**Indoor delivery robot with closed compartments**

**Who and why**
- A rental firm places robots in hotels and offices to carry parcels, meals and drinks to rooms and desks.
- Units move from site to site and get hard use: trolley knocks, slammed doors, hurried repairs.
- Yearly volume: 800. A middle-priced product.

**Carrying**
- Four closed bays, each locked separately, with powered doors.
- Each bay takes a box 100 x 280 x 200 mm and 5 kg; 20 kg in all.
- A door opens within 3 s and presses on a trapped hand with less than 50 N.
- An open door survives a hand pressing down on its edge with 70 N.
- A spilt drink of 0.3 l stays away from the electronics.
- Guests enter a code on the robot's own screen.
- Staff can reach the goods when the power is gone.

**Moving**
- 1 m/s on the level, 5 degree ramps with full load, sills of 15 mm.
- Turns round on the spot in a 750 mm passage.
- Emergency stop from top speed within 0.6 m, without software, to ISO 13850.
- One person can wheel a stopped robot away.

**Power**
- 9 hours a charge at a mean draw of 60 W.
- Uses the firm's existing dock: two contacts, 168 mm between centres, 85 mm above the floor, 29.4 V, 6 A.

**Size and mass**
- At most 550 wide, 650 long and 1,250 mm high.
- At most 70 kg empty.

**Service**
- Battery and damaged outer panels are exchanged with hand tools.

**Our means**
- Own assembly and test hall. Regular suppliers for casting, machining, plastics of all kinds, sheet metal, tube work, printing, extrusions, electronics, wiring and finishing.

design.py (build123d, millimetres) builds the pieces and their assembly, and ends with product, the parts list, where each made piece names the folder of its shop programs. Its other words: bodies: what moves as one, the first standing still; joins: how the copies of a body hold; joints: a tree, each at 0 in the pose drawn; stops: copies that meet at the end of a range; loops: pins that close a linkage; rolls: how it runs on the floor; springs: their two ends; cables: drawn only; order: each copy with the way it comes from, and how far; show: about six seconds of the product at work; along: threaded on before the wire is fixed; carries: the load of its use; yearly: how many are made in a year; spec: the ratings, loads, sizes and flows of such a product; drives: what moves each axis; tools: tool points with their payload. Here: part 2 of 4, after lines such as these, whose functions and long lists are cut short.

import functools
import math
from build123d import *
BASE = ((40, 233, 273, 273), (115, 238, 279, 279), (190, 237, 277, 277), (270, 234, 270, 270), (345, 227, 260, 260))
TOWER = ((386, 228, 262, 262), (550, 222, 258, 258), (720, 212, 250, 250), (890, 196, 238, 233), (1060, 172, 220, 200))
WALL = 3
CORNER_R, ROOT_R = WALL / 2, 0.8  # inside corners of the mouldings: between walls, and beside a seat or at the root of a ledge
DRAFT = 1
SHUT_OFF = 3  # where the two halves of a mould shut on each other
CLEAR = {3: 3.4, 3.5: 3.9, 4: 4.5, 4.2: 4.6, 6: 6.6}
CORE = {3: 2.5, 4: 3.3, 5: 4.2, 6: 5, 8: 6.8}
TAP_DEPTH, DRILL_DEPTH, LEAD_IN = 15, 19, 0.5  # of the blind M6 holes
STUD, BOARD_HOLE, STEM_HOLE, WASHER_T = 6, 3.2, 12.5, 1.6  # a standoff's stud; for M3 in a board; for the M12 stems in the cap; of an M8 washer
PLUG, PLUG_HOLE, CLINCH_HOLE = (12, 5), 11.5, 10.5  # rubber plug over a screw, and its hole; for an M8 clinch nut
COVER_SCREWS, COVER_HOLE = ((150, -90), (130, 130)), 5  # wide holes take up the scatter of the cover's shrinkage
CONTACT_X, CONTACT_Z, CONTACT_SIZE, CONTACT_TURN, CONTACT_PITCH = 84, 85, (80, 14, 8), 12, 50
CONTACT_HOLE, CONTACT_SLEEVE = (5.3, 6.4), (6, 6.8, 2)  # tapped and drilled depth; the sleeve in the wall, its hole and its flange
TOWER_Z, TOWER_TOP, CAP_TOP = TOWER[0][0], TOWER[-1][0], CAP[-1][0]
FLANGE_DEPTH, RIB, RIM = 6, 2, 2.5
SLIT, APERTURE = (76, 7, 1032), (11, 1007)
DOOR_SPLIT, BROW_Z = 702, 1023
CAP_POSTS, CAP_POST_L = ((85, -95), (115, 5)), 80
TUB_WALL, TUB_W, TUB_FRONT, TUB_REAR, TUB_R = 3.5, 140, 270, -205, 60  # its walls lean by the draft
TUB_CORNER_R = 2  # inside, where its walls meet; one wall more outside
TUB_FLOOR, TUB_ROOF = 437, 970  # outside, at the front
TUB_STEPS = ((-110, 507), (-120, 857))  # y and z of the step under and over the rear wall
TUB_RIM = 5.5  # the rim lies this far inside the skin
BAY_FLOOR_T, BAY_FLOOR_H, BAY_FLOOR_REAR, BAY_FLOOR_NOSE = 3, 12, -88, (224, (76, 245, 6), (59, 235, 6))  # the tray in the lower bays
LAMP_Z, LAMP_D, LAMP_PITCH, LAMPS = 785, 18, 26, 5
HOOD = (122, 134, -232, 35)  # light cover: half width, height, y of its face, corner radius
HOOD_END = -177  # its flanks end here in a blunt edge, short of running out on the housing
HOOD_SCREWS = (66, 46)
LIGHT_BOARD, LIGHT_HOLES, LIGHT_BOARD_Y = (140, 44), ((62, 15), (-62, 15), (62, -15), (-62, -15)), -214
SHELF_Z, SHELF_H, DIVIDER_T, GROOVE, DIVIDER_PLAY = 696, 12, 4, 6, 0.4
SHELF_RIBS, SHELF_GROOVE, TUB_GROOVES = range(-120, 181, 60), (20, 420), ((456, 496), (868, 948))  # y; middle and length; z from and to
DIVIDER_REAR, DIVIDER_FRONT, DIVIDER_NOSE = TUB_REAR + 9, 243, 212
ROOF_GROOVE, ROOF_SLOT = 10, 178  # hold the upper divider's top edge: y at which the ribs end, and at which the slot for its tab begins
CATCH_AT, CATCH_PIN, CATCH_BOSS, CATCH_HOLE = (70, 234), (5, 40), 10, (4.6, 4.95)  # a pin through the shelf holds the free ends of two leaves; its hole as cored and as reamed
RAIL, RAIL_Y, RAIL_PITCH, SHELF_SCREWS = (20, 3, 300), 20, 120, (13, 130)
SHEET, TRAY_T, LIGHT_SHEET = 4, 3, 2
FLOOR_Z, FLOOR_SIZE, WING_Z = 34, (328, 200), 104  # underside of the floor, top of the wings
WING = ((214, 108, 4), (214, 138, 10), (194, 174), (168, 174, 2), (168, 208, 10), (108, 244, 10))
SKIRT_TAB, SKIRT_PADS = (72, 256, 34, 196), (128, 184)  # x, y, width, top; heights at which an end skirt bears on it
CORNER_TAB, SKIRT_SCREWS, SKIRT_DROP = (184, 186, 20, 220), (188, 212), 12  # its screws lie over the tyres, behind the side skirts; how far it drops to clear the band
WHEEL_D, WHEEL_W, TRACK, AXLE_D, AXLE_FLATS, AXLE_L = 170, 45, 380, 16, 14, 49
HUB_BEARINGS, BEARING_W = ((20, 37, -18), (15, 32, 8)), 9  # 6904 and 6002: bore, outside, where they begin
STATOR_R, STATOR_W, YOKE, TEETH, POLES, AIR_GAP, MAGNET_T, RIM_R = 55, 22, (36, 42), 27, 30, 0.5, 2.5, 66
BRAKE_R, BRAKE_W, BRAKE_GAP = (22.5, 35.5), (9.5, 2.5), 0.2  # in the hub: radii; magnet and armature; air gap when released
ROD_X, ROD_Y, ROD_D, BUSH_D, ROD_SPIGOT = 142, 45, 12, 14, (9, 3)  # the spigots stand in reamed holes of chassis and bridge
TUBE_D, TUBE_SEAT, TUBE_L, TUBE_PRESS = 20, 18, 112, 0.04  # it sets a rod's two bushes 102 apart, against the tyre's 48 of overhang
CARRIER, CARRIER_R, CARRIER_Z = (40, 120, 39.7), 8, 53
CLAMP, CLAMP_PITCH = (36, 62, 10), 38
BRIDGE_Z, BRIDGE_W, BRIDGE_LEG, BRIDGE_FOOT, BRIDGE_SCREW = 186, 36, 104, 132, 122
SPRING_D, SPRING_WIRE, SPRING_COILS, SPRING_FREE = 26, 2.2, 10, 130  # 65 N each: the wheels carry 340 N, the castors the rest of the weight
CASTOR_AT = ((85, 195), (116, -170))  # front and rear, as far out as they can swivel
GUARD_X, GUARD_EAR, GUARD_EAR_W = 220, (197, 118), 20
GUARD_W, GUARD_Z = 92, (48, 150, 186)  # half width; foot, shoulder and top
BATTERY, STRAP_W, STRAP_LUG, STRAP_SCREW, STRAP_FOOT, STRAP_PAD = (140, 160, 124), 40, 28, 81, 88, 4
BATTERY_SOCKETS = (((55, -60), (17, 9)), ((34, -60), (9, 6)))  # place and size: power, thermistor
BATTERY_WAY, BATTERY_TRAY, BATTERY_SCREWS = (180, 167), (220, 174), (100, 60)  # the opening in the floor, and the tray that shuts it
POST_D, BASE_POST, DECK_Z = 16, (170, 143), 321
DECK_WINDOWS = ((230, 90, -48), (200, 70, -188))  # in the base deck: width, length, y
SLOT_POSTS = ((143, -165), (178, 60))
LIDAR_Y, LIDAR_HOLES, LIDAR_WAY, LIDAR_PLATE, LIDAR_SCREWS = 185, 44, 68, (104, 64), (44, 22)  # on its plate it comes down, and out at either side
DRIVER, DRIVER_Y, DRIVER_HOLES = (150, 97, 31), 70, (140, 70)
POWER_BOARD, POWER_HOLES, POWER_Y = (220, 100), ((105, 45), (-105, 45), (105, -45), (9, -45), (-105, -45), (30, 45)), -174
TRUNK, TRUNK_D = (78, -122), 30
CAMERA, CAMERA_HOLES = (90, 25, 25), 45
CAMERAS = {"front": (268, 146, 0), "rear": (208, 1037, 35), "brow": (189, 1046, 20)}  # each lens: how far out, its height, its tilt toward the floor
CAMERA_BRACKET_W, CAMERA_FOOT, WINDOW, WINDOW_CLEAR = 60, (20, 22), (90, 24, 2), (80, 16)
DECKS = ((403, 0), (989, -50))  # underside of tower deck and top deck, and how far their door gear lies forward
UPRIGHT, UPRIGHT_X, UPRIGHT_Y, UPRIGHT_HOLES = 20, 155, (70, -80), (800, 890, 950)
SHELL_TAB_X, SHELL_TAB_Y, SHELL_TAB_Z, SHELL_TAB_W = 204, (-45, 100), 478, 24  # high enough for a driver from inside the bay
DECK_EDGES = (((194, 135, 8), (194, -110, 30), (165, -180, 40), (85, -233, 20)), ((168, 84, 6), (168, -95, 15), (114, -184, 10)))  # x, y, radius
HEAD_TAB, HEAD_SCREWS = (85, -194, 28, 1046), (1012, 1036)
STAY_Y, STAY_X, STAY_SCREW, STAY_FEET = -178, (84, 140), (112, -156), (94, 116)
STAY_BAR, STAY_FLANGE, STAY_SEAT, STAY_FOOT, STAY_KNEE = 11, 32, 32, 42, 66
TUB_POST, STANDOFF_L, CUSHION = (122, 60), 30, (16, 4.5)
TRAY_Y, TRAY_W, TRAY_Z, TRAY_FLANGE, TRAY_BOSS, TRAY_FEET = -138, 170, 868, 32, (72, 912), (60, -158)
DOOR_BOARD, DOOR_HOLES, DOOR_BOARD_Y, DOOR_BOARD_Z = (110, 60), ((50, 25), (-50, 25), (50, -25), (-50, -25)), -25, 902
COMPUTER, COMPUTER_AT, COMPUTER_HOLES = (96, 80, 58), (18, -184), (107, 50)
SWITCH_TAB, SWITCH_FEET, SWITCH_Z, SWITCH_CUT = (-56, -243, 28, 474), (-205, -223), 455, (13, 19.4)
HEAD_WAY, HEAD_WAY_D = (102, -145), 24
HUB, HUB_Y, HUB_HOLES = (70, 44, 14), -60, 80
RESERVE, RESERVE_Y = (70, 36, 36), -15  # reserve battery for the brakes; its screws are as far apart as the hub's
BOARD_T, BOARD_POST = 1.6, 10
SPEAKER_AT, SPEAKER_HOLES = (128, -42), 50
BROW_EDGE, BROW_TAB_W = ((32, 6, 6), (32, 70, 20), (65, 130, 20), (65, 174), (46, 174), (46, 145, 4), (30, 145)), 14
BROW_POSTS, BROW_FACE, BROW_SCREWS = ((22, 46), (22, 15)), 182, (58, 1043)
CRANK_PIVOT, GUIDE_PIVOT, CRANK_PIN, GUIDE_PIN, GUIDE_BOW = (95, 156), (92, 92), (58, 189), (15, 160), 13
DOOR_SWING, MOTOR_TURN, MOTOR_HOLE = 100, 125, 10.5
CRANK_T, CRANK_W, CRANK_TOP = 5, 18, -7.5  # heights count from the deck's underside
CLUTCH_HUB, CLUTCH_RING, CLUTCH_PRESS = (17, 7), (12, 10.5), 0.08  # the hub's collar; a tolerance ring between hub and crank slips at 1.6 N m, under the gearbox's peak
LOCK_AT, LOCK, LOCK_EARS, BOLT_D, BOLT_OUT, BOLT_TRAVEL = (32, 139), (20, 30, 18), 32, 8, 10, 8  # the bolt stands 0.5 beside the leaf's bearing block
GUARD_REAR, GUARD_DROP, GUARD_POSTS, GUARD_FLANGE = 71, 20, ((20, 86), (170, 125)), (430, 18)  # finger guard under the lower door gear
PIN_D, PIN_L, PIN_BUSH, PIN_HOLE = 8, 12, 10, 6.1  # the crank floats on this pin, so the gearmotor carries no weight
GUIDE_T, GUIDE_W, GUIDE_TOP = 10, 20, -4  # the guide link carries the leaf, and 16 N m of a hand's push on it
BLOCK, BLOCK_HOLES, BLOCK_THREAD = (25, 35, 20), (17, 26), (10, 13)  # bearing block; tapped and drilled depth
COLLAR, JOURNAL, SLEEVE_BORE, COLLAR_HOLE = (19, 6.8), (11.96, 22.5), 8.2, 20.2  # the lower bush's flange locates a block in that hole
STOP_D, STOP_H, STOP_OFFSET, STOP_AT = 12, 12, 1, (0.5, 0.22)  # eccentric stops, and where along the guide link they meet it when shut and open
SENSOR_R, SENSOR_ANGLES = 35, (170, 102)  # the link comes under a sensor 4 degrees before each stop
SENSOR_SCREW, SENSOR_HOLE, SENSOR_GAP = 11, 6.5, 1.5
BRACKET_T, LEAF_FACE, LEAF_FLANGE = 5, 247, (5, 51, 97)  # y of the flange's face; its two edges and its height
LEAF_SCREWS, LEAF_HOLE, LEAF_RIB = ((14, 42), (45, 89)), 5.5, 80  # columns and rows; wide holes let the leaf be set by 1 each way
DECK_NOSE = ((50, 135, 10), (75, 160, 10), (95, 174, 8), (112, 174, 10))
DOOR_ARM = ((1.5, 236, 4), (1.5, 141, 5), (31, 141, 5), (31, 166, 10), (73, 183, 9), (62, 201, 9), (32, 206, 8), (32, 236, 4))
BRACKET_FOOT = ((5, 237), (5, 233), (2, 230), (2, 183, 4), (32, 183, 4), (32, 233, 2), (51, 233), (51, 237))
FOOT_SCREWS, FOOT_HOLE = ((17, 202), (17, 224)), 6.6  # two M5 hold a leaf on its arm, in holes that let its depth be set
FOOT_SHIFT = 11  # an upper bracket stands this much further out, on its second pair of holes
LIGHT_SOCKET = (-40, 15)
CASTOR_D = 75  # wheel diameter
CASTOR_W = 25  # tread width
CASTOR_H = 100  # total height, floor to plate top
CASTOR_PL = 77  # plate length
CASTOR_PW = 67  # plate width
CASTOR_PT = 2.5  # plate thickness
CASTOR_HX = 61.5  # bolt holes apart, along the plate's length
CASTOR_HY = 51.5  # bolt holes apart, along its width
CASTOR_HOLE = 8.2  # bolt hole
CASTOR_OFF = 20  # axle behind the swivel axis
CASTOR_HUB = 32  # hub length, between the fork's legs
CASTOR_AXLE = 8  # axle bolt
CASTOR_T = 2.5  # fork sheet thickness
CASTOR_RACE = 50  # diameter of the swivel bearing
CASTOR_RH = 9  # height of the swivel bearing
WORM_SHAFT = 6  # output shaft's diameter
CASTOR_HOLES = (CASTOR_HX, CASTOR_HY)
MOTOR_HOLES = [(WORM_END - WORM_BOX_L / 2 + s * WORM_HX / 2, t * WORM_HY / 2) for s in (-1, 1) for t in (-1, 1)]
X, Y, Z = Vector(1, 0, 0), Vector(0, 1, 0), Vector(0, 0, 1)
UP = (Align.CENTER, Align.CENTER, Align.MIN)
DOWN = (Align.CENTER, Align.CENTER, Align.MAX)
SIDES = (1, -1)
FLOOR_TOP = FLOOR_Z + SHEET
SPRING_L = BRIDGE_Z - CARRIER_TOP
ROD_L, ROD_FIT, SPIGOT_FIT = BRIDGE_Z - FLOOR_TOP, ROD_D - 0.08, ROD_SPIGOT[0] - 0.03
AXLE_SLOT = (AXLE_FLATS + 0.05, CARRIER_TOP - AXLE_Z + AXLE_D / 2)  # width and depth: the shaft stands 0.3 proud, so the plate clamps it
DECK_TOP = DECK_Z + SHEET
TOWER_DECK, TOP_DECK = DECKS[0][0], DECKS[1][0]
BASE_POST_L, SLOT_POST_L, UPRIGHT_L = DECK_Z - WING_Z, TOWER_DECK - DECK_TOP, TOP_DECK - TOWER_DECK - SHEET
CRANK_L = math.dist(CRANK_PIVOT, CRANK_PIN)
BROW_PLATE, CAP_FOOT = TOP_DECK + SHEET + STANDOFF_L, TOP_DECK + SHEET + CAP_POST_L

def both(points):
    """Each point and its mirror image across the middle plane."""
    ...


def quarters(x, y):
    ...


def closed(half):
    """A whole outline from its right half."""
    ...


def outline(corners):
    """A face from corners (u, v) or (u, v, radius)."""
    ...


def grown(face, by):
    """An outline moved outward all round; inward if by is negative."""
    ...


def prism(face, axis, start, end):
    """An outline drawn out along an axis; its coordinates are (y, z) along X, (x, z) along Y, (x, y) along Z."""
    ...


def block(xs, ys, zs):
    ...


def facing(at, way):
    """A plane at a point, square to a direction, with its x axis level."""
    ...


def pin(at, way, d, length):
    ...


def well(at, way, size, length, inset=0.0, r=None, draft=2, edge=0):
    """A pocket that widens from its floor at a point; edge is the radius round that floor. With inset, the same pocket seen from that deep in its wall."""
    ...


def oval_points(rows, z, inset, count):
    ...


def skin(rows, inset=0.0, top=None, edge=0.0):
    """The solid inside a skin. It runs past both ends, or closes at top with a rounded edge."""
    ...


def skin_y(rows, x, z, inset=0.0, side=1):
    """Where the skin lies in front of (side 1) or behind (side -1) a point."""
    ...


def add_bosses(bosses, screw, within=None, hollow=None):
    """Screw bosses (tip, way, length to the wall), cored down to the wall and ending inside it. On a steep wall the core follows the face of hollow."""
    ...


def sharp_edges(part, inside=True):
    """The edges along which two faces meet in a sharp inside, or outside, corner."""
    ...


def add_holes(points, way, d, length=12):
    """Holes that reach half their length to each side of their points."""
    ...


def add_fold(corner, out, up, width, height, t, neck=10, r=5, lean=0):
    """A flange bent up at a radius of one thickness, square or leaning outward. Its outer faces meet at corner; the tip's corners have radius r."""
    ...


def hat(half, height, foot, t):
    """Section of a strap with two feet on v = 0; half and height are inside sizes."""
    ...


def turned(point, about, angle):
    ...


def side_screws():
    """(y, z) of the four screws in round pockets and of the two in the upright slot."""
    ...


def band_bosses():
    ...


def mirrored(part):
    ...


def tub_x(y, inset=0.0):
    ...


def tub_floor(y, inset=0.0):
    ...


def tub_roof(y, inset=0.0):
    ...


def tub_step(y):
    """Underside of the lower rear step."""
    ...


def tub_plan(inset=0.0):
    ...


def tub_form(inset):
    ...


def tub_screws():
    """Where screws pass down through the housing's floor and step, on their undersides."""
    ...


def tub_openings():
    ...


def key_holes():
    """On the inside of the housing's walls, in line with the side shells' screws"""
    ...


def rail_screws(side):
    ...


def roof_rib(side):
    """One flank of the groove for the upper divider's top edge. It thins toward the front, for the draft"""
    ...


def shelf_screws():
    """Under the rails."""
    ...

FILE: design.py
def make_inner_housing(drilled=True):
    with BuildPart() as tub:
        add(tub_form(0.0))
        add(tub_form(TUB_WALL), mode=Mode.SUBTRACT)
        add(skin(TOWER, TUB_RIM).fuse(block((-200, 200), (-300, 0), (400, 1000))), mode=Mode.INTERSECT)
        fillet(sharp_edges(tub.part), TUB_CORNER_R / 2)  # in and round the bulge
        add(tub_openings(), mode=Mode.SUBTRACT)
        for (y, _), (low, high) in zip(TUB_STEPS, TUB_GROOVES):  # grooves for the dividers
            for side in SIDES:
                add(well((side * (DIVIDER_T / 2 + 1.6), y + TUB_WALL + 12, (low + high) / 2), -Y, (RIB, high - low), 13, r=0.6, draft=DRAFT))
        add([roof_rib(side) for side in SIDES])
        add_bosses([((x, TRAY_Y + TRAY_T, z), Y, TUB_STEPS[1][0] - TRAY_Y - TRAY_T) for x, z in both([TRAY_BOSS])], 3.5)
        add_bosses([((x, HOOD[2] + 2 * WALL + 2, LAMP_Z + z), Y, TUB_REAR - HOOD[2] - 2 * WALL - 2) for x, z in quarters(*HOOD_SCREWS)], 3.5)
        add_bosses([((x, LIGHT_BOARD_Y, LAMP_Z + z), Y, TUB_REAR - LIGHT_BOARD_Y) for x, z in LIGHT_HOLES], 2.9)
        if drilled:
            add_holes(tub_screws(), Z, CLEAR[4])
            add_holes(key_holes(), X, PLUG_HOLE)
            for place in rail_screws(1) + rail_screws(-1):
                add_holes([place.position], Plane(place).z_dir, CLEAR[4])
    return tub.part


@functools.cache
def hood_form(inset):
    half, high, face, r = HOOD
    reach, lean = 70, 5
    with BuildPart() as form:
        add(prism(outline(closed([(half + lean - inset, face + reach), (half - inset, face + inset, r - inset)])), "Z", 700, 900))
        z, far = high / 2 - inset, face + reach + 5
        add(prism(outline([(far, LAMP_Z - z - 3), (face - 5, LAMP_Z - z), (face - 5, LAMP_Z + z), (far, LAMP_Z + z + 3)]), "X", -200, 200), mode=Mode.INTERSECT)
        for x, z in quarters(*HOOD_SCREWS):
            add(well((x, face + WALL + 2, LAMP_Z + z), -Y, (8, 8), 10, inset, edge=LEAD_IN), mode=Mode.SUBTRACT)
    return form.part


def hood_back():
    return prism(tub_plan(-0.5), "Z", 650, 950).fuse(block((-200, 200), (HOOD_END, 0), (650, 950)))


def hood_notch():  # way out for the lead
    return well((LIGHT_SOCKET[0], LIGHT_BOARD_Y - 1, LAMP_Z + HOOD[1] / 2), Y, (9, 14), 30, r=2, draft=SHUT_OFF)


def lamps():
    return [LAMP_PITCH * (k - (LAMPS - 1) / 2) for k in range(LAMPS)]


def make_light_cover():
    with BuildPart() as cover:
        add(hood_form(0.0))
        add(hood_form(WALL), mode=Mode.SUBTRACT)
        fillet(sharp_edges(cover.part), CORNER_R)
        add(hood_back(), mode=Mode.SUBTRACT)
        add_holes([(x, HOOD[2], LAMP_Z) for x in lamps()], Y, LAMP_D)
        add_holes([(x, HOOD[2] + 2 * WALL, LAMP_Z + z) for x, z in quarters(*HOOD_SCREWS)], Y, 4)
        add(hood_notch(), mode=Mode.SUBTRACT)
    return cover.part


def shelf_plan(inset=0.0):
    edge, nose = tub_x(205, TUB_WALL + 1), skin_y(TOWER, 0, DOOR_SPLIT, TUB_RIM + 1)
    corner = skin_y(TOWER, edge, DOOR_SPLIT, TUB_RIM + 3)
    rear = TUB_REAR + TUB_WALL + 1
    return grown(outline(closed([(tub_x(rear, TUB_WALL + 1), rear, TUB_R - TUB_WALL), (edge, corner, 8), (70, nose, 150)])), -inset)


def shelf_mouth():
    """Where the lower divider passes the shelf's front rim."""
    return well((0, 240, SHELF_H - WALL - 0.5), -Z, (DIVIDER_T + 1, 16), SHELF_H, r=0.5, draft=SHUT_OFF)


def shelf_stop():
    """Where a rib closes the front of the upper groove."""
    return SHELF_GROOVE[0] + SHELF_GROOVE[1] / 2 - 2


def make_shelf(reamed=True):
    top = SHELF_H - WALL
    with BuildPart() as shelf:
        extrude(shelf_plan(), SHELF_H, taper=DRAFT)
        extrude(shelf_plan(RIM), top, taper=DRAFT, mode=Mode.SUBTRACT)
        fillet(sharp_edges(shelf.part).group_by(Axis.Z)[-1], CORNER_R)
        add(shelf_mouth(), mode=Mode.SUBTRACT)
        for side in SIDES:  # grooves for the dividers, above and below
            x, (middle, length) = side * (DIVIDER_T / 2 + 1.5), SHELF_GROOVE
            add(well((x, middle, 0), Z, (RIB - 0.3, length), top + 1, r=0.6, draft=DRAFT))
            add(well((x, middle, SHELF_H + GROOVE), -Z, (RIB - 0.3, length), GROOVE + 1, r=0.6, draft=DRAFT))
            for y in SHELF_RIBS:  # ribs across
                inner, outer = abs(x), tub_x(y, TUB_WALL + 2.2)
                add(well((side * (inner + outer) / 2, y, 0), Z, (outer - inner, RIB - 0.3), top + 1, r=0.6, draft=DRAFT))
        add(well((0, shelf_stop(), SHELF_H + GROOVE), -Z, (DIVIDER_T + 3, RIB - 0.3), GROOVE + 1, r=0.6, draft=DRAFT))  # it shuts the upper divider in
        add_bosses([((p.X, p.Y, 0), Z, top) for p in shelf_screws()], 2.9)
        add([well((x, y, 0), Z, (CATCH_BOSS, CATCH_BOSS), top + 1, draft=DRAFT) for x, y in both([CATCH_AT])])
        add_holes(on(SHELF_H / 2, both([CATCH_AT])), Z, CATCH_HOLE[reamed], 2 * SHELF_H)
    return shelf.part


def bay_floor_plan(inset=0.0):
    corner, *nose = BAY_FLOOR_NOSE
    return grown(outline(closed([*[(tub_x(y, TUB_WALL + 1.2), y, 8) for y in (BAY_FLOOR_REAR, corner)], *nose])), -inset)


def make_bay_floor():
    """A tray that holds half a litre. Its groove and its rim hold the lower divider's foot."""
    rear, front = BAY_FLOOR_REAR + 1.5, BAY_FLOOR_NOSE[-1][1] - 1.5
    with BuildPart() as tray:
        extrude(bay_floor_plan(), BAY_FLOOR_H, Z, taper=-DRAFT)
        extrude(Pos(0, 0, BAY_FLOOR_T) * bay_floor_plan(RIM), BAY_FLOOR_H, Z, taper=-DRAFT - 1, mode=Mode.SUBTRACT)
        fillet(sharp_edges(tray.part).group_by(Axis.Z)[0], CORNER_R)
        fillet(tray.edges().group_by(Axis.Z)[0], BAY_FLOOR_T)  # it clears the housing's rounded corners
        for side in SIDES:
            add(well((side * (DIVIDER_T / 2 + 1.5), (rear + front) / 2, BAY_FLOOR_H - 1), -Z, (RIB - 0.3, front - rear), BAY_FLOOR_H - 2, r=0.6, draft=DRAFT))
        for x, y in both([TUB_POST]):  # its screws stand on bosses as high as the rim, so that no hole lies under a spill
            add(well((x, y, BAY_FLOOR_H), -Z, (10, 10), BAY_FLOOR_H - 1, draft=DRAFT))
        add_holes(on(BAY_FLOOR_H / 2, both([TUB_POST])), Z, CLEAR[4] + 0.5, 2 * BAY_FLOOR_H)
    return tray.part


# ======================================================================== sheet metal
def shifted(by, points):
    return [(by[0] + x, by[1] + y) for x, y in points]


def grid(at, size):
    return shifted(at, quarters(size[0] / 2, size[1] / 2))


def on(z, points):
    return [(x, y, z) for x, y in points]


def castors():
    return both(CASTOR_AT)


def camera_place(name):
    """The middle of a camera's face."""
    out, z, tilt = CAMERAS[name]
    return Rot(0, 0, 180 * (name == "rear")) * Pos(0, out, z) * Rot(-tilt, 0, 0)


def camera_heel(name):
    """Where the plane of a camera's back meets the floor of its bracket: how far out that is, and how far below its screws along that plane."""
    out, z, tilt = CAMERAS[name]
    floor, angle = {"front": WING_Z, "rear": TOP_DECK + SHEET, "brow": BROW_PLATE}[name], math.radians(tilt)
    slant = (z + CAMERA[1] * math.sin(angle) - floor) / math.cos(angle)
    return out - CAMERA[1] * math.cos(angle) - slant * math.sin(angle), slant


def camera_feet(name):
    """The two screws of a camera bracket."""
    return both([(CAMERA_FOOT[0], (camera_heel(name)[0] - CAMERA_FOOT[1]) * (-1 if name == "rear" else 1))])


def skirt_screws(end):
    return [(x, end * (CORNER_TAB[1] - SHEET), z) for x, z in both([(CORNER_TAB[0], z) for z in SKIRT_SCREWS])]


def make_chassis():
    half, step = FLOOR_SIZE[0] / 2, FLOOR_SIZE[1] / 2
    wing = [(half, WING[0][1], 4), *WING]
    with BuildPart() as chassis:
        add(prism(hat(step - SHEET, WING_Z - FLOOR_TOP, SKIRT_TAB[1], SHEET), "X", -250, 250).rotate(Axis.Y, 180).translate(Z * WING_Z))
        add(prism(outline(closed([*[(u, -v, *r) for u, v, *r in reversed(wing)], *wing])), "Z", 0, 200), mode=Mode.INTERSECT)
        for x, y, width, top in (SKIRT_TAB, CORNER_TAB):
            for u, v in quarters(x, y):
                add_fold((u, v, WING_Z - SHEET), Y * math.copysign(1, v), Z, width, top - WING_Z + SHEET, SHEET)
        add_holes(skirt_screws(1) + skirt_screws(-1), Y, CLEAR[4.2])
        add(well((0, 0, FLOOR_Z - 1), Z, BATTERY_WAY, SHEET + 2, r=6, draft=0), mode=Mode.SUBTRACT)
        add_holes(on(FLOOR_Z, quarters(*BATTERY_SCREWS)), Z, 4)
        add_holes(on(FLOOR_Z, quarters(ROD_X, ROD_Y)), Z, ROD_SPIGOT[0])
        add_holes(on(WING_Z, quarters(*BASE_POST)), Z, CLEAR[6])
        add_holes(on(WING_Z, [p for at in castors() for p in grid(at, CASTOR_HOLES)]), Z, CLINCH_HOLE)
        add_holes(on(WING_Z, quarters(ROD_X, BRIDGE_SCREW) + quarters(*GUARD_EAR) + camera_feet("front")), Z, 4)
        add_holes(on(WING_Z, shifted((0, POWER_Y), POWER_HOLES)), Z, 3)
    return chassis.part


def make_spring_bridge():
    high = BRIDGE_Z - WING_Z
    with BuildPart() as bridge:
        add(prism(hat(BRIDGE_LEG, high, BRIDGE_FOOT, SHEET), "X", -BRIDGE_W / 2, BRIDGE_W / 2))
        add_holes([(0, s * ROD_Y, high) for s in SIDES], Z, ROD_SPIGOT[0])
        add_holes([(0, s * BRIDGE_SCREW, 0) for s in SIDES], Z, CLEAR[4])
    return bridge.part


def make_battery_strap():
    """Its legs hold the battery across the robot, its two lugs along it."""
    leg, half, high = BATTERY[0] / 2 + 0.5, BATTERY[1] / 2 + 0.5, BATTERY[2] + STRAP_PAD
    with BuildPart() as strap:
        add(prism(hat(leg, high, STRAP_FOOT, LIGHT_SHEET), "Y", -STRAP_W / 2, STRAP_W / 2))
        for side in SIDES:
            add_fold((0, side * (half + LIGHT_SHEET), high + LIGHT_SHEET), Y * side, -Z, STRAP_W, STRAP_LUG, LIGHT_SHEET, neck=half - 10)
        add_holes(on(0, both([(STRAP_SCREW, 0)])), Z, CLEAR[4])
    return strap.part


def make_battery_tray():
    with BuildPart() as tray:
        add(pane(*BATTERY_TRAY, TRAY_T, 8))
        add_holes(on(0, quarters(*BATTERY_SCREWS)), Z, CLEAR[4])
        add_holes(on(0, both([(STRAP_SCREW, 0)])), Z, 4)
    return tray.part


def make_lidar_plate():
    with BuildPart() as plate:
        add(pane(*LIDAR_PLATE, LIGHT_SHEET, 6))
        add_holes(on(0, quarters(*LIDAR_SCREWS)), Z, CLEAR[4])
        add_holes(on(0, grid((0, 0), (LIDAR_HOLES, LIDAR_HOLES))), Z, CLEAR[3])
        add_holes([(0, 0, 0)], Z, 20)  # for its plug
    return plate.part


def make_wheel_guard():
    x, y = GUARD_EAR
    edge, reach, (foot, knee, top) = WING_Z + 3 * SHEET, y + GUARD_EAR_W / 2, GUARD_Z
    with BuildPart() as guard:
        add(prism(outline(closed([(GUARD_W, foot, 10), (GUARD_W, edge, 4), (reach, edge), (reach, knee, 20), (GUARD_W, top, 20)])), "X", -GUARD_X, SHEET - GUARD_X))
        for side in SIDES:
            add_fold((-GUARD_X, side * y, WING_Z), -Z, X, GUARD_EAR_W, GUARD_X - x + 12, SHEET)
        add_holes([(-x, s * y, WING_Z) for s in SIDES], Z, CLEAR[4])
        add_holes([(-GUARD_X, v, z) for v, z in side_screws()], X, 4)
    return guard.part


def make_clamp_plate():
    with BuildPart() as plate:
        with BuildSketch():
            RectangleRounded(CLAMP[0], CLAMP[1], 5)
            with GridLocations(0, CLAMP_PITCH, 1, 2):
                Circle(CLEAR[6] / 2, mode=Mode.SUBTRACT)
        extrude(amount=CLAMP[2])
    return plate.part


def make_base_deck():
    rim = [Vector(p.X, p.Y) for p in oval_points(BASE, DECK_TOP, 2 * WALL + 1, 24)]
    with BuildPart() as deck:
        extrude(Face(Wire([Edge.make_three_point_arc(*rim[k:k + 3]) for k in range(0, 24, 2)])), SHEET, Z)
        add_holes(on(0, quarters(*BASE_POST) + both(SLOT_POSTS)), Z, CLEAR[6])
        add_holes(on(0, band_bosses()), Z, CLEAR[3.5])
        add_holes(on(0, both(COVER_SCREWS) + grid((0, DRIVER_Y), DRIVER_HOLES) + shifted((0, LIDAR_Y), quarters(*LIDAR_SCREWS))), Z, 4)
        add_holes(on(0, both([TRUNK])), Z, TRUNK_D)
        add([well((0, y, -1), Z, (width, length), SHEET + 2, r=15, draft=0) for width, length, y in DECK_WINDOWS], mode=Mode.SUBTRACT)
        add(well((0, LIDAR_Y, -1), Z, (LIDAR_WAY, LIDAR_WAY), SHEET + 2, r=10, draft=0), mode=Mode.SUBTRACT)
    return deck.part


def motor_holes():
    return [turned((CRANK_PIVOT[0] + x, CRANK_PIVOT[1] + y), CRANK_PIVOT, MOTOR_TURN) for x, y in MOTOR_HOLES]


def sensor_spots():
    """Over the guide link when the door is shut, and when it is open."""
    return [turned((GUIDE_PIVOT[0] + SENSOR_R, GUIDE_PIVOT[1]), GUIDE_PIVOT, angle) for angle in SENSOR_ANGLES]


def guide_bow():
    """The guide link's middle line, from its pivot."""
    end = Vector(*GUIDE_PIN) - Vector(*GUIDE_PIVOT)
    return Edge.make_three_point_arc((0, 0), end / 2 + Z.cross(end).normalized() * GUIDE_BOW, end)


def guide_swing():
    """How far the guide link turns while the door opens."""
    shut, reach = guide_bow() @ 1, Vector(*turned(CRANK_PIN, CRANK_PIVOT, -DOOR_SWING)) - Vector(*GUIDE_PIVOT)
    lag = math.acos((shut.length ** 2 + reach.length ** 2 - math.dist(CRANK_PIN, GUIDE_PIN) ** 2) / (2 * shut.length * reach.length))
    return shut.get_angle(reach) - math.degrees(lag)


def stop_spots():
    """The screw of the shut and of the open stop, and the way along the link in which each is off centre."""
    bow, spots = guide_bow(), []
    for share, side, turn in zip(STOP_AT, SIDES, (0, -guide_swing())):
        screw = bow @ share + Z.cross(bow % share) * (side * (GUIDE_W + STOP_D) / 2) + (bow % share) * STOP_OFFSET
        spots.append((tuple(screw.rotate(Axis.Z, turn) + Vector(*GUIDE_PIVOT))[:2], (bow % share).rotate(Axis.Z, turn)))
    return spots


def lock_screws():
    return [(LOCK_AT[0] + s * LOCK_EARS / 2, LOCK_AT[1] - LOCK[1] / 2) for s in SIDES]


def add_deck(level):
    """A deck with the holes for its uprights and for the gear of two doors."""
    shift = DECKS[level][1]
    moved = lambda points: on(0, both([(x, y + shift) for x, y in points]))
    extrude(outline(closed([*[(x, y + shift, r) for x, y, r in DECK_NOSE], *DECK_EDGES[level]])), SHEET, Z)
    add_holes(on(0, both([(UPRIGHT_X, y) for y in UPRIGHT_Y])), Z, CLEAR[6])
    add_holes(moved([CRANK_PIVOT]), Z, MOTOR_HOLE)
    add_holes(moved(motor_holes()), Z, CLEAR[3])
    add_holes(moved([GUIDE_PIVOT]), Z, COLLAR_HOLE)
    add_holes(moved(grid(GUIDE_PIVOT, BLOCK_HOLES)), Z, CLEAR[4])
    add_holes(moved([screw for screw, _ in stop_spots()]), Z, 4)
    add_holes(moved(sensor_spots()), Z, SENSOR_HOLE)
    add_holes(moved([(x - SENSOR_SCREW, y) for x, y in sensor_spots()] + lock_screws()), Z, 3)


def stay_feet():
    return [(x, STAY_SCREW[1]) for x in STAY_FEET]


def switch_feet():
    return [(SWITCH_TAB[0], y) for y in SWITCH_FEET]


def make_switch_bracket():
    x, y, width, top = SWITCH_TAB
    foot, end = TOWER_DECK + SHEET, SWITCH_FEET[0] + 8
    with BuildPart() as bracket:
        add(prism(outline([(x - width / 2, y + 8), (x + width / 2, y + 8), (x + width / 2, end, 5), (x - width / 2, end, 5)]), "Z", foot, foot + LIGHT_SHEET))
        add_fold((x, y, foot), -Y, Z, width, top - foot, LIGHT_SHEET)
        add(well((x, y - 3, SWITCH_Z), Y, SWITCH_CUT, 9, r=0.5, draft=0), mode=Mode.SUBTRACT)
        add_holes(on(foot, switch_feet()), Z, CLEAR[4])
    return bracket.part


def make_tower_deck():
    """A hand meets its rear edge in service."""
    with BuildPart() as deck:
        add_deck(0)
        for u, v in both([(SHELL_TAB_X, v) for v in SHELL_TAB_Y]):
            add_fold((u, v, 0), X * math.copysign(1, u), Z, SHELL_TAB_W, SHELL_TAB_Z - TOWER_DECK + 10, SHEET)
            add_holes([(u, v, SHELL_TAB_Z - TOWER_DECK)], X, CLEAR[4.2])
        add_holes(on(0, both(SLOT_POSTS)), Z, CLEAR[6])
        add_holes(on(0, both(stay_feet())), Z, CLEAR[4])
        add_holes(on(0, both([TUB_POST, *GUARD_POSTS]) + grid(COMPUTER_AT, COMPUTER_HOLES) + switch_feet()), Z, 4)
        add_holes(on(0, shifted((0, DOOR_BOARD_Y), DOOR_HOLES)), Z, 3)
        add_holes(on(0, both([TRUNK])), Z, TRUNK_D)
    return deck.part


def speaker_screws():
    return both([(SPEAKER_AT[0], SPEAKER_AT[1] + s * SPEAKER_HOLES / 2) for s in SIDES])


def make_top_deck():
    x, y, width, top = HEAD_TAB
    with BuildPart() as deck:
        add_deck(1)
        for side in SIDES:
            add_fold((side * x, y, 0), -Y, Z, width, top - TOP_DECK, SHEET)
            add_holes([(side * x, y, z - TOP_DECK) for z in HEAD_SCREWS], Y, CLEAR[3.5])
        add_holes(on(0, both([*CAP_POSTS, *BROW_POSTS, TRAY_FEET]) + camera_feet("rear")), Z, 4)
        add_holes(on(0, speaker_screws() + both([(HUB_HOLES / 2, y) for y in (HUB_Y, RESERVE_Y)])), Z, 3)
        add_holes(on(0, both([HEAD_WAY])), Z, HEAD_WAY_D)
    return deck.part


def stay_top():
    """Height of a rear stay: it leaves the same room for a cushion as the standoffs do."""
    return tub_step(STAY_SCREW[1]) - tub_floor(TUB_POST[1]) + STANDOFF_L


@functools.cache
def make_right_stay():
    inner, outer = STAY_X
    low, top = 3 * SHEET, stay_top()
    high, bar, seat = top - 3 * SHEET, outer - STAY_BAR, STAY_SCREW[0] + 4 - STAY_SEAT / 2
    with BuildPart() as stay:
        add(prism(outline([(inner, low), (outer, low, 3), (outer, high, 3), (seat, high), (seat, high - 9, 3), (bar, high - 9, 3),
                           (bar, STAY_KNEE, 3), (inner, low + 8, 3)]), "Y", STAY_Y, STAY_Y + SHEET))
        add(prism(outline([(inner + 15, low + 8, 2), (bar, low + 8, 2), (bar, STAY_KNEE - 16, 2)]), "Y", STAY_Y - 1, STAY_Y + 4), mode=Mode.SUBTRACT)
        add_fold((inner + STAY_FOOT / 2, STAY_Y, 0), -Z, Y, STAY_FOOT, STAY_FLANGE, SHEET, neck=4)
        add_fold((seat + STAY_SEAT / 2, STAY_Y, top), Z, Y, STAY_SEAT, STAY_FLANGE, SHEET, neck=4)
        add_holes(on(0, stay_feet()) + [(*STAY_SCREW, top)], Z, 4)
    return stay.part


def make_left_stay():
    return mirrored(make_right_stay())


def make_board_tray():
    with BuildPart() as tray:
        add(prism(outline(closed([(TRAY_W / 2, TRAY_Z - TOP_DECK, 6), (TRAY_W / 2, -8)])), "Y", TRAY_Y, TRAY_Y + TRAY_T))
        add_fold((0, TRAY_Y + TRAY_T, 0), Z, -Y, TRAY_W, TRAY_FLANGE, TRAY_T)
        add_holes(on(0, both([TRAY_FEET])), Z, CLEAR[4])
        add_holes([(x, TRAY_Y, z - TOP_DECK) for x, z in both([TRAY_BOSS])], Y, CLEAR[3.5])
        add_holes([(x, TRAY_Y, z - TOP_DECK) for x, z in shifted((0, DOOR_BOARD_Z), DOOR_HOLES)], Y, 3)
    return tray.part


def add_camera_flange(name, y):
    """The flange that a camera's back is screwed to, with its heel at y."""
    slant, tilt = camera_heel(name)[1], CAMERAS[name][2]
    up, ahead = (way.rotate(Axis.X, -tilt) for way in (Z, Y))
    add_fold((0, y, 0), Y, Z, CAMERA_BRACKET_W, slant + 10, LIGHT_SHEET, lean=tilt)
    add_holes([Vector(s * CAMERA_HOLES / 2, y, 0) + up * slant for s in SIDES], ahead, CLEAR[3])


def camera_bracket(name):
    with BuildPart() as bracket:
        extrude(outline(closed([(CAMERA_BRACKET_W / 2, -CAMERA_FOOT[1] - 10, 5), (CAMERA_BRACKET_W / 2, -8)])), LIGHT_SHEET, Z)
        add_camera_flange(name, 0)
        add_holes(on(0, both([(CAMERA_FOOT[0], -CAMERA_FOOT[1])])), Z, CLEAR[4])
    return bracket.part


def make_camera_bracket():
    return camera_bracket("front")


def make_rear_camera_bracket():
    return camera_bracket("rear")


def make_brow_bracket():
    x, z = BROW_SCREWS
    with BuildPart() as bracket:
        extrude(outline(closed(BROW_EDGE)), LIGHT_SHEET, Z)
        for side in SIDES:
            add_fold((side * x, BROW_FACE, 0), Y, Z, BROW_TAB_W, z - BROW_PLATE + BROW_TAB_W / 2, LIGHT_SHEET)
            add_holes([(side * x, BROW_FACE, z - BROW_PLATE)], Y, CLEAR[3.5])
        add_holes(on(0, both(BROW_POSTS)), Z, CLEAR[4])
        add_camera_flange("brow", camera_heel("brow")[0])
    return bracket.part


def make_door_arm():
    """It lies about z = 0, and is turned over for the left side."""
    with BuildPart() as arm:
        add(prism(outline(DOOR_ARM), "Z", -BRACKET_T / 2, BRACKET_T / 2))
        add_holes(on(0, [CRANK_PIN]), Z, PIN_HOLE)
        add_holes(on(0, [GUIDE_PIN]), Z, COLLAR_HOLE)
        add_holes(on(0, grid(GUIDE_PIN, BLOCK_HOLES)), Z, CLEAR[4])
        add_holes(on(0, FOOT_SCREWS), Z, FOOT_HOLE)
    return arm.part


@functools.cache
def make_right_leaf_bracket():
    """Its foot lies about z = 0. Turned over, it serves the upper left leaf."""
    near, far, high = LEAF_FLANGE
    half = BRACKET_T / 2
    with BuildPart() as bracket:
        add(prism(outline(BRACKET_FOOT), "Z", -half, half))
        add_fold(((near + far) / 2, LEAF_FACE, -half), Y, Z, far - near, high + half, BRACKET_T, neck=2)
        add_holes(on(0, FOOT_SCREWS + tuple(shifted((0, -FOOT_SHIFT), FOOT_SCREWS))), Z, 5)
        add_holes([(x, LEAF_FACE, z) for x in LEAF_SCREWS[0] for z in LEAF_SCREWS[1]], Y, LEAF_HOLE)
    return bracket.part


def make_left_leaf_bracket():
    return mirrored(make_right_leaf_bracket())


def make_door_crank(drilled=True):
    with BuildPart() as crank:
        with BuildSketch():
            with Locations((CRANK_L / 2, 0)):
                SlotCenterToCenter(CRANK_L, CRANK_W)
        extrude(amount=CRANK_T / 2, both=True)
        if drilled:
            for x, d in ((0, CLUTCH_RING[0]), (CRANK_L, PIN_BUSH)):  # reamed, with a lead-in on both faces
                add_holes([(x, 0, 0)], Z, d)
                add([Solid.make_cone(d / 2 + 0.4, d / 2, 0.4, facing((x, 0, s * CRANK_T / 2), -Z * s)) for s in SIDES], mode=Mode.SUBTRACT)
    return crank.part


def make_guide_link():
    with BuildPart() as link:
        with BuildSketch():
            SlotArc(guide_bow(), GUIDE_W)
        extrude(amount=GUIDE_T / 2, both=True)
        add_holes([guide_bow() @ end for end in (0, 1)], Z, 8)
    return link.part


def make_finger_guard():
    """It shuts the lower door gear off from the lidar's slot. The top of its plate lies on z = 0."""
    (width, high), edge = GUARD_FLANGE, GUARD_REAR + 3 * LIGHT_SHEET
    rim = [Vector(p.X, p.Y) for p in oval_points(TOWER, TOWER_Z, 2 * WALL, 24)]
    with BuildPart() as guard:
        extrude(Face(Wire([Edge.make_three_point_arc(*rim[k:k + 3]) for k in range(0, 24, 2)])), LIGHT_SHEET, -Z)
        add(block((-300, 300), (edge, 300), (-5, 5)), mode=Mode.INTERSECT)
        add_fold((0, GUARD_REAR, -LIGHT_SHEET), -Y, Z, width, high, LIGHT_SHEET, neck=4)
        add_holes(on(0, both(GUARD_POSTS)), Z, CLEAR[4])
    return guard.part

def make_charging_contact(drilled=True):
    length, width, thick = CONTACT_SIZE
    with BuildPart() as contact:
        with BuildSketch():
            RectangleRounded(length, width, 6.5)
        extrude(amount=thick)
        if drilled:
            for side in SIDES:
                add_tapped((side * CONTACT_PITCH / 2, 0, 0), Z, 4, *CONTACT_HOLE)
    return contact.part


# ======================================================================== cut from plastic sheet
def divider(corners):
    with BuildPart() as plate:
        add(prism(outline(corners), "X", -DIVIDER_T / 2, DIVIDER_T / 2))
    return plate.part


def make_lower_divider():
    """Its foot stands between the front and the rear rim of the tray."""
    wall, top = TUB_STEPS[0][0] + TUB_WALL + 1, SHELF_Z + SHELF_H - WALL - DIVIDER_PLAY
    step, foot = tub_step(DIVIDER_REAR) + TUB_WALL + 1, lambda y, up: (y, tub_floor(y, TUB_WALL + up))
    toe, heel, over = BAY_FLOOR_NOSE[-1][1] - RIM - DIVIDER_PLAY, BAY_FLOOR_REAR + RIM + DIVIDER_PLAY, BAY_FLOOR_H + 0.5
    return divider([(*foot(toe, BAY_FLOOR_T), 2), (*foot(toe, over), 0.5), (*foot(DIVIDER_FRONT, over), 4), (DIVIDER_FRONT, top, 4), (DIVIDER_REAR, top, 4), (DIVIDER_REAR, step, 4),
                    (wall, step, 16), (*foot(wall, over), 4), (*foot(heel, over), 0.5), (*foot(heel, BAY_FLOOR_T), 2)])


def make_upper_divider():
    """Its foot ends behind the shelf's cross rib, and a tab at its top stands in the roof's slot."""
    wall, low, toe = TUB_STEPS[1][0] + TUB_WALL + DIVIDER_PLAY, SHELF_Z + SHELF_H, shelf_stop() - RIB / 2 - DIVIDER_PLAY
    ledge, roof, over = TUB_STEPS[1][1] - TUB_WALL - 3, lambda y: tub_roof(y, TUB_WALL + DIVIDER_PLAY), low + GROOVE + 0.5
    tab = ROOF_SLOT + 2
    return divider([(toe, low, 1), (toe, over, 0.5), (DIVIDER_FRONT, over, 4), (DIVIDER_NOSE, TUB_ROOF, 4), (tab, TUB_ROOF, 2), (tab, roof(tab), 0.5),
                    (wall, roof(wall), 10), (wall, ledge, 16), (DIVIDER_REAR, ledge, 4), (DIVIDER_REAR, low, 4)])


def pane(width, height, thick, r):
    with BuildPart() as plate:
        with BuildSketch():
            RectangleRounded(width, height, r)
        extrude(amount=thick)
    return plate.part


def make_camera_window():
    return pane(WINDOW[0] - 0.6, WINDOW[1] - 0.6, WINDOW[2], 5.7)


def make_slit_window():
    return pane(SLIT[0] + 8, 15, WINDOW[2], 2)


def make_lamp_lens():
    with BuildPart() as lens:
        Cylinder((LAMP_D - 0.2) / 2, WALL, align=UP)
    return lens.part


# ======================================================================== turned, milled and sawn
def add_tapped(at, way, d, depth, drilled):
    add([pin(at, way, d, depth), pin(at, way, CORE[d], drilled)], mode=Mode.SUBTRACT)


def add_lead_in(at, way, d):
    add(Solid.make_cone(d / 2 + LEAD_IN, d / 2, LEAD_IN, facing(at, way)), mode=Mode.SUBTRACT)


def tapped_rod(d, length, spigot=None):
    """Spigots, if it has them, stand out beyond its length."""
    out = spigot[1] if spigot else 0
    with BuildPart() as rod:
        Cylinder(d / 2, length, align=UP)
        if spigot:
            add(pin((0, 0, -out), Z, spigot[0], length + 2 * out))
        ends = rod.edges().filter_by(GeomType.CIRCLE).group_by(Axis.Z)
        chamfer(ends[0] + ends[-1], LEAD_IN)
        for at, way in (((0, 0, -out), Z), ((0, 0, length + out), -Z)):
            add_tapped(at, way, 6, TAP_DEPTH, DRILL_DEPTH)
            add_lead_in(at, way, 6)
    return rod.part


def make_guide_rod():
    return tapped_rod(ROD_FIT, ROD_L, (SPIGOT_FIT, ROD_SPIGOT[1]))


def make_guide_tube():
    """Its seat is pressed into the carrier up to the shoulder. One reamed bore takes both bushes."""
    bore, seat, outer = BUSH_D / 2, (TUBE_SEAT + TUBE_PRESS) / 2, TUBE_D / 2
    return lathe([(bore + LEAD_IN, 0), (seat - LEAD_IN, 0), (seat, LEAD_IN), (seat, CARRIER[2]), (outer, CARRIER[2]), (outer, TUBE_L - LEAD_IN), (outer - LEAD_IN, TUBE_L),
                  (bore + LEAD_IN, TUBE_L), (bore, TUBE_L - LEAD_IN), (bore, LEAD_IN)])


def make_base_post():
    return tapped_rod(POST_D, BASE_POST_L)


def make_slot_post():
    return tapped_rod(POST_D, SLOT_POST_L)


def make_pivot_sleeve():
    """An M8 screw draws its collar down on the guide link."""
    (collar, high), (d, length), r = COLLAR, JOURNAL, SLEEVE_BORE / 2
    return lathe([(r, 0), (collar / 2, 0), (collar / 2, high), (d / 2, high), (d / 2, high + length - LEAD_IN), (d / 2 - LEAD_IN, high + length), (r, high + length)])


def make_clutch_hub():
    """Its shoulder lies on z = 0. The set screw in its collar bears on the flat of the motor's shaft."""
    (collar, high), seat, bore = CLUTCH_HUB, CLUTCH_RING[1] / 2, WORM_SHAFT / 2
    with BuildPart() as hub:
        add(lathe([(bore, -CRANK_T), (seat - LEAD_IN, -CRANK_T), (seat, LEAD_IN - CRANK_T), (seat, 0), (collar / 2, 0), (collar / 2, high), (bore, high)]))
        add_lead_in((0, 0, high), -Z, WORM_SHAFT)
        add(pin((0, 0, high / 2), -X, 4, collar), mode=Mode.SUBTRACT)
    return hub.part


def make_bearing_block():
    with BuildPart() as bearing:
        Box(*BLOCK, align=UP)
        Cylinder(BUSH_D / 2, BLOCK[2], align=UP, mode=Mode.SUBTRACT)
        add_lead_in((0, 0, 0), Z, BUSH_D)
        add_lead_in((0, 0, BLOCK[2]), -Z, BUSH_D)
        for spot in on(0, grid((0, 0), BLOCK_HOLES)):
            add_tapped(spot, Z, 4, *BLOCK_THREAD)
    return bearing.part


def make_door_stop():
    """Turned about its screw, it sets the end of the door's stroke by 1 each way."""
    with BuildPart() as stop:
        with BuildSketch():
            with Locations((-STOP_OFFSET, 0)):
                Circle(STOP_D / 2)
            Circle(CLEAR[4] / 2, mode=Mode.SUBTRACT)
        extrude(amount=STOP_H)
    return stop.part


def make_wheel_carrier():
    """Its top lies on z = 0."""
    with BuildPart() as carrier:
        with BuildSketch():
            RectangleRounded(CARRIER[0], CARRIER[1], CARRIER_R)
        extrude(amount=-CARRIER[2])
        Box(CARRIER[0] + 2, *AXLE_SLOT, align=DOWN, mode=Mode.SUBTRACT)
        for side in SIDES:
            add(pin((0, side * ROD_Y, 0), -Z, TUBE_SEAT, CARRIER[2]), mode=Mode.SUBTRACT)
            add_lead_in((0, side * ROD_Y, 0), -Z, TUBE_SEAT)
            add_tapped((0, side * CLAMP_PITCH / 2, 0), -Z, 6, TAP_DEPTH, DRILL_DEPTH)
            add_lead_in((0, side * CLAMP_PITCH / 2, 0), -Z, 6)
    return carrier.part


def upright_section():
    """An H: the two channels save weight and take cable ties."""
    h = UPRIGHT / 2
    side = [(h, h), (5, h), (5, 6), (-5, 6), (-5, h), (-h, h)]
    return side + [(-x, -y) for x, y in side]


def make_upright():
    with BuildPart() as upright:
        extrude(outline(upright_section()), UPRIGHT_L, Z)
        add_tapped((0, 0, 0), Z, 6, TAP_DEPTH, DRILL_DEPTH)
        add_tapped((0, 0, UPRIGHT_L), -Z, 6, TAP_DEPTH, DRILL_DEPTH)
        add_holes([(0, 0, z - TOWER_DECK - SHEET) for z in UPRIGHT_HOLES], X, CLEAR[4], UPRIGHT + 2)
    return upright.part


def make_shelf_rail():
    leg, t, length = RAIL
    with BuildPart() as rail:
        add(prism(outline([(0, 0), (leg, 0), (leg, t), (t, t), (t, leg), (0, leg)]), "Y", -length / 2, length / 2))
        add_holes([(0, k * RAIL_PITCH, leg / 2 + 1) for k in (-1, 0, 1)], X, CLEAR[4])
        add_holes([(SHELF_SCREWS[0], s * SHELF_SCREWS[1], 0) for s in SIDES], Z, CLEAR[3])
    return rail.part


def ring(outer, bore, height):
    with BuildPart() as part:
        with BuildSketch():
            Circle(outer / 2)
            Circle(bore / 2, mode=Mode.SUBTRACT)
        extrude(amount=height)
    return part.part


def make_suspension_spring():
    return ring(SPRING_D, SPRING_D - 2 * SPRING_WIRE, SPRING_L)


# ======================================================================== circuit boards, bare
def bare_board(size, holes):
    with BuildPart() as board:
        with BuildSketch():
            Rectangle(*size)
            with Locations(*holes):
                Circle(BOARD_HOLE / 2, mode=Mode.SUBTRACT)
        extrude(amount=BOARD_T)
    return board.part


def make_power_board():
    return bare_board(POWER_BOARD, POWER_HOLES)


def make_door_board():
    return bare_board(DOOR_BOARD, DOOR_HOLES)


def make_light_board():
    return bare_board(LIGHT_BOARD, LIGHT_HOLES)


# ======================================================================== bought units
def lathe(corners):
    """A round part from its half section (radius, z)."""
    with BuildPart() as part:
        revolve(Plane.XZ * outline(corners), Axis.Z)
    return part.part


def make_hub_motor_shaft():
    """The wheel's middle plane is z = 0 and +z points outward. The cable comes in through the bore."""
    end, seat = -WHEEL_W / 2 - AXLE_L, ROD_X + CARRIER[0] / 2 - TRACK / 2
    (inner, _, low), (outer, _, high) = HUB_BEARINGS
    with BuildPart() as shaft:
        add(lathe([(4, end), (AXLE_D / 2 - LEAD_IN, end), (AXLE_D / 2, end + LEAD_IN), (AXLE_D / 2, seat), (inner / 2, seat), (inner / 2, low + BEARING_W),
                (12, low + BEARING_W),
                   (12, high), (outer / 2, high), (outer / 2, high + BEARING_W), (0, high + BEARING_W), (0, -3), (4, -3)]))
        add(pin((0, 0, -6), Y, 5, 14), mode=Mode.SUBTRACT)
        with Locations(*[(s * (AXLE_FLATS + AXLE_D) / 2, 0, seat) for s in SIDES]):  # flats between two shoulders
            Box(AXLE_D, AXLE_D, CARRIER[0] + 0.1, align=DOWN, mode=Mode.SUBTRACT)
    return shaft.part


@functools.cache
def make_hub_motor_stator():
    with BuildPart() as stator:
        with BuildSketch():
            Circle(STATOR_R)
            Circle(STATOR_R - 2, mode=Mode.SUBTRACT)
            with PolarLocations(STATOR_R, TEETH, 180 / TEETH):  # slot openings
                Rectangle(6, 2, mode=Mode.SUBTRACT)
            with PolarLocations((YOKE[1] + STATOR_R) / 2 - 1, TEETH):
                Rectangle(STATOR_R - YOKE[1], 5)
            Circle(YOKE[1])
            Circle(YOKE[0], mode=Mode.SUBTRACT)
        extrude(amount=STATOR_W / 2, both=True)
        with BuildSketch():  # web to the shaft
            Circle(YOKE[0])
            Circle(12, mode=Mode.SUBTRACT)
        extrude(amount=2.5, both=True)
    return stator.part


def make_hub_motor_winding():
    inner, outer, half = YOKE[1] + 0.5, STATOR_R - 2.5, STATOR_W / 2 + 4
    with BuildPart() as winding:
        add(lathe([(inner, -half, 3), (outer, -half, 3), (outer, half, 3), (inner, half, 3)]))
        with PolarLocations((inner + outer) / 2, TEETH):
            Box(14, 5, STATOR_W, mode=Mode.SUBTRACT)
    return winding.part


def make_hub_motor_encoder():
    with BuildPart() as encoder:
        add(lathe([(23, -2.5), (34, -2.5), (34, -2.5 - BOARD_T), (23, -2.5 - BOARD_T)]))
        with Locations((0, 27, -2.5 - BOARD_T)):  # read head
            Box(10, 6, 4, align=DOWN)
    return encoder.part


def make_hub_motor_brake():
    """Springs press the armature on the lining; the coil draws it off. It is drawn released."""
    (inner, outer), (magnet, armature) = BRAKE_R, BRAKE_W
    low, joint = 2.5, 2.5 + magnet
    return lathe([(inner, low), (outer, low), (outer, joint - 0.5), (outer - 1, joint - 0.5), (outer - 1, joint), (outer, joint), (outer, joint + armature), (inner, joint + armature)])


def make_hub_motor_brake_lining():
    (inner, outer), face = BRAKE_R, 2.5 + sum(BRAKE_W) + BRAKE_GAP
    return lathe([(inner + 2, face), (outer, face), (outer, WHEEL_W / 2 - 5), (inner + 2, WHEEL_W / 2 - 5)])


def make_hub_motor_magnets():
    bore = STATOR_R + AIR_GAP
    with BuildPart() as magnets:
        with BuildSketch():
            Circle(bore + MAGNET_T)
            Circle(bore, mode=Mode.SUBTRACT)
            with PolarLocations(bore, POLES):
                Rectangle(2 * MAGNET_T - 1, 1, mode=Mode.SUBTRACT)
        extrude(amount=STATOR_W / 2, both=True)
    return magnets.part


def make_hub_motor_rotor():
    half, back = WHEEL_W / 2, STATOR_R + AIR_GAP + MAGNET_T
    _, seat, start = HUB_BEARINGS[1]
    return lathe([(back, 5 - half), (RIM_R, 5 - half), (RIM_R, half - 2), (30, half - 2), (24, half), (0, half), (0, start + 10), (seat / 2 - 2, start + 10),
            (seat / 2 - 2, start + BEARING_W),
                  (seat / 2, start + BEARING_W), (seat / 2, start), (seat / 2 + 4, start), (seat / 2 + 5, half - 5), (back, half - 5)])


def make_hub_motor_cover():
    half = WHEEL_W / 2
    bore, seat, start = HUB_BEARINGS[0]
    with BuildPart() as cover:
        add(lathe([(bore / 2 + 0.3, -half), (20, -half), (24, 2 - half), (RIM_R, 2 - half), (RIM_R, 5 - half), (seat / 2 + 4, 5 - half),
                (seat / 2 + 3.5, start + BEARING_W), (seat / 2, start + BEARING_W),
                   (seat / 2, start), (seat / 2 - 2, start), (seat / 2 - 2, start - 1), (bore / 2 + 0.3, start - 1)]))
        with Locations((0, 0, 2 - half)):
            with PolarLocations(RIM_R - 4, 6):  # its screws
                Cylinder(2.75, 3, mode=Mode.SUBTRACT)
    return cover.part


def make_hub_bearing(bore, outside, start):
    inner, outer, end = bore / 2 + 0.02, outside / 2, start + BEARING_W
    seal = lambda z, way: [(inner + 2, z), (inner + 2, z + 0.5 * way), (outer - 2, z + 0.5 * way), (outer - 2, z)]
    return lathe([(inner, start), *seal(start, 1), (outer, start), (outer, end), *seal(end, -1)[::-1], (inner, end)])


def make_hub_motor_tyre():
    return lathe([(RIM_R, -WHEEL_W / 2), (WHEEL_D / 2, -WHEEL_W / 2, 10), (WHEEL_D / 2, WHEEL_W / 2, 10), (RIM_R, WHEEL_W / 2)])


def make_castor_plate():
    with BuildPart() as plate:
        with Locations((0, 0, -CASTOR_PT / 2)):
            Box(CASTOR_PL, CASTOR_PW, CASTOR_PT)
        fillet(plate.edges().filter_by(Axis.Z), 2.5 * CASTOR_PT)
        with GridLocations(CASTOR_HX, CASTOR_HY, 2, 2):
            Hole(CASTOR_HOLE / 2)
        with Locations((0, 0, -CASTOR_PT)):  # upper ball race
            Cone(0.36 * CASTOR_RACE, 0.46 * CASTOR_RACE, 0.45 * CASTOR_RH, rotation=(180, 0, 0), align=(Align.CENTER, Align.CENTER, Align.MIN))
        floor = CASTOR_PT + CASTOR_RH + CASTOR_T
        with Locations((0, 0, -floor / 2 - 0.2)):  # king pin, riveted under the fork
            Cylinder(CASTOR_AXLE / 2 + 1, floor + 0.4 - CASTOR_PT)
        with Locations((0, 0, -floor - 0.2)):
            Cone(0.8 * CASTOR_AXLE + 1, 0.6 * CASTOR_AXLE, 0.3 * CASTOR_AXLE, rotation=(180, 0, 0), align=(Align.CENTER, Align.CENTER, Align.MIN))
        Cylinder(0.8 * CASTOR_AXLE, CASTOR_PT, mode=Mode.SUBTRACT)  # the pin's head lies sunk in the plate
    return plate.part


def make_castor_fork():
    top, axle = -CASTOR_PT - CASTOR_RH, CASTOR_D / 2 - CASTOR_H
    with BuildPart() as fork:
        with BuildSketch(Plane.YZ):  # bent sheet: a crown and two legs
            with Locations((0, top - CASTOR_H)):
                RectangleRounded(CASTOR_HUB + 2 * CASTOR_T, 2 * CASTOR_H, 2.5 * CASTOR_T)
                RectangleRounded(CASTOR_HUB, 2 * CASTOR_H - 2 * CASTOR_T, 1.5 * CASTOR_T, mode=Mode.SUBTRACT)
        extrude(amount=2 * CASTOR_D, both=True)
        with BuildSketch(Plane.XZ):  # outline from the side
            with Locations((-CASTOR_OFF, axle)):
                Circle(1.3 * CASTOR_AXLE)
            with Locations((0, top - CASTOR_RH / 2)):
                Rectangle(CASTOR_RACE, CASTOR_RH)
            make_hull()
        extrude(amount=CASTOR_D, both=True, mode=Mode.INTERSECT)
        with Locations((0, 0, top)):  # lower ball race
            Cone(CASTOR_RACE / 2, 0.46 * CASTOR_RACE, 0.5 * CASTOR_RH, align=(Align.CENTER, Align.CENTER, Align.MIN))
        with Locations((0, 0, top)):
            Cylinder(CASTOR_AXLE / 2 + 1.1, 3 * CASTOR_RH, mode=Mode.SUBTRACT)
        with Locations(Location((-CASTOR_OFF, 0, axle), (90, 0, 0))):
            Cylinder(CASTOR_AXLE / 2, CASTOR_HUB + 2 * CASTOR_T + 1.6 * CASTOR_AXLE)
        for side in (-1, 1):  # bolt head and nut
            with BuildSketch(Plane((-CASTOR_OFF, side * (CASTOR_HUB / 2 + CASTOR_T), axle), (1, 0, 0), (0, side, 0))):
                RegularPolygon(0.8 * CASTOR_AXLE, 6, major_radius=False)
            extrude(amount=0.65 * CASTOR_AXLE)
    return fork.part


def make_castor_wheel():
    with BuildPart() as wheel:
        with Locations(Location((-CASTOR_OFF, 0, CASTOR_D / 2 - CASTOR_H), (90, 0, 0))):
            Cylinder(CASTOR_D / 2, CASTOR_W)
        fillet(wheel.edges().filter_by(GeomType.CIRCLE), 0.16 * CASTOR_W)
        for side in (-1, 1):
            with Locations(Location((-CASTOR_OFF, side * CASTOR_W / 2, CASTOR_D / 2 - CASTOR_H), (90, 0, 0))):
                Cylinder(0.38 * CASTOR_D, 0.06 * CASTOR_W, mode=Mode.SUBTRACT)  # the rim lies in from the tread
                Cylinder(0.33 * CASTOR_D, 0.6 * CASTOR_W, mode=Mode.SUBTRACT)
        with Locations(Location((-CASTOR_OFF, 0, CASTOR_D / 2 - CASTOR_H), (90, 0, 0))):
            Cylinder(0.9 * CASTOR_AXLE + 2, CASTOR_HUB - 0.4)
            Cylinder(CASTOR_AXLE / 2 + 0.1, 2 * CASTOR_HUB, mode=Mode.SUBTRACT)
    return wheel.part


def make_flanged_bush(bore, outside, length, flange):
    """The flange's underside lies on z = 0."""
    return lathe([(bore / 2, 1), (flange / 2, 1), (flange / 2, 0), (outside / 2, 0), (outside / 2, 1.8 - length), (outside / 2 - 0.45, 1 - length), (bore / 2, 1 - length)])


def make_battery():
    with BuildPart() as battery:
        Box(*BATTERY, align=UP)
        fillet(battery.edges().filter_by(Axis.Z), 8)
        add([well((*spot, BATTERY[2] - 8), Z, size, 9, r=2, draft=0) for spot, size in BATTERY_SOCKETS], mode=Mode.SUBTRACT)  # keyed sockets
    return battery.part


def cased(size, holes, hole, fins=0):
    """A box on a base plate that reaches out under its screws."""
    across = holes[1] or 1
    with BuildPart() as unit:
        with BuildSketch():
            RectangleRounded(holes[0] + 10, size[1], 3)
            with GridLocations(holes[0], across, 2, 2 if holes[1] else 1):
                Circle(hole / 2, mode=Mode.SUBTRACT)
        extrude(amount=2)
        Box(size[0], size[1] - 1, size[2], align=UP)
        if fins:
            with Locations((0, 0, size[2])):
                with GridLocations(size[0] / (fins + 1), 0, fins, 1):
                    Box(4, size[1], 20, mode=Mode.SUBTRACT)
    return unit.part


def make_servo_driver():
    return cased((DRIVER_HOLES[0] - 12, *DRIVER[1:]), DRIVER_HOLES, 4.5)


def make_computer():
    with BuildPart() as computer:
        add(cased(COMPUTER, COMPUTER_HOLES, 4.5, fins=10))
        with Locations((0, -COMPUTER[1] / 2, 18)):
            with GridLocations(21, 0, 4, 1):  # service sockets
                Box(14, 16, 8, mode=Mode.SUBTRACT)
    return computer.part


def make_usb_hub():
    return cased(HUB, (HUB_HOLES, 0), 3.4)


def make_reserve_battery():
    return cased(RESERVE, (HUB_HOLES, 0), 3.4)


def make_speaker():
    with BuildPart() as speaker:
        add(cased((40, 32, 20), (SPEAKER_HOLES, 0), 3.4))
        with Locations((0, 0, 20)):
            Cone(6, 13, 4, align=DOWN, mode=Mode.SUBTRACT)
    return speaker.part
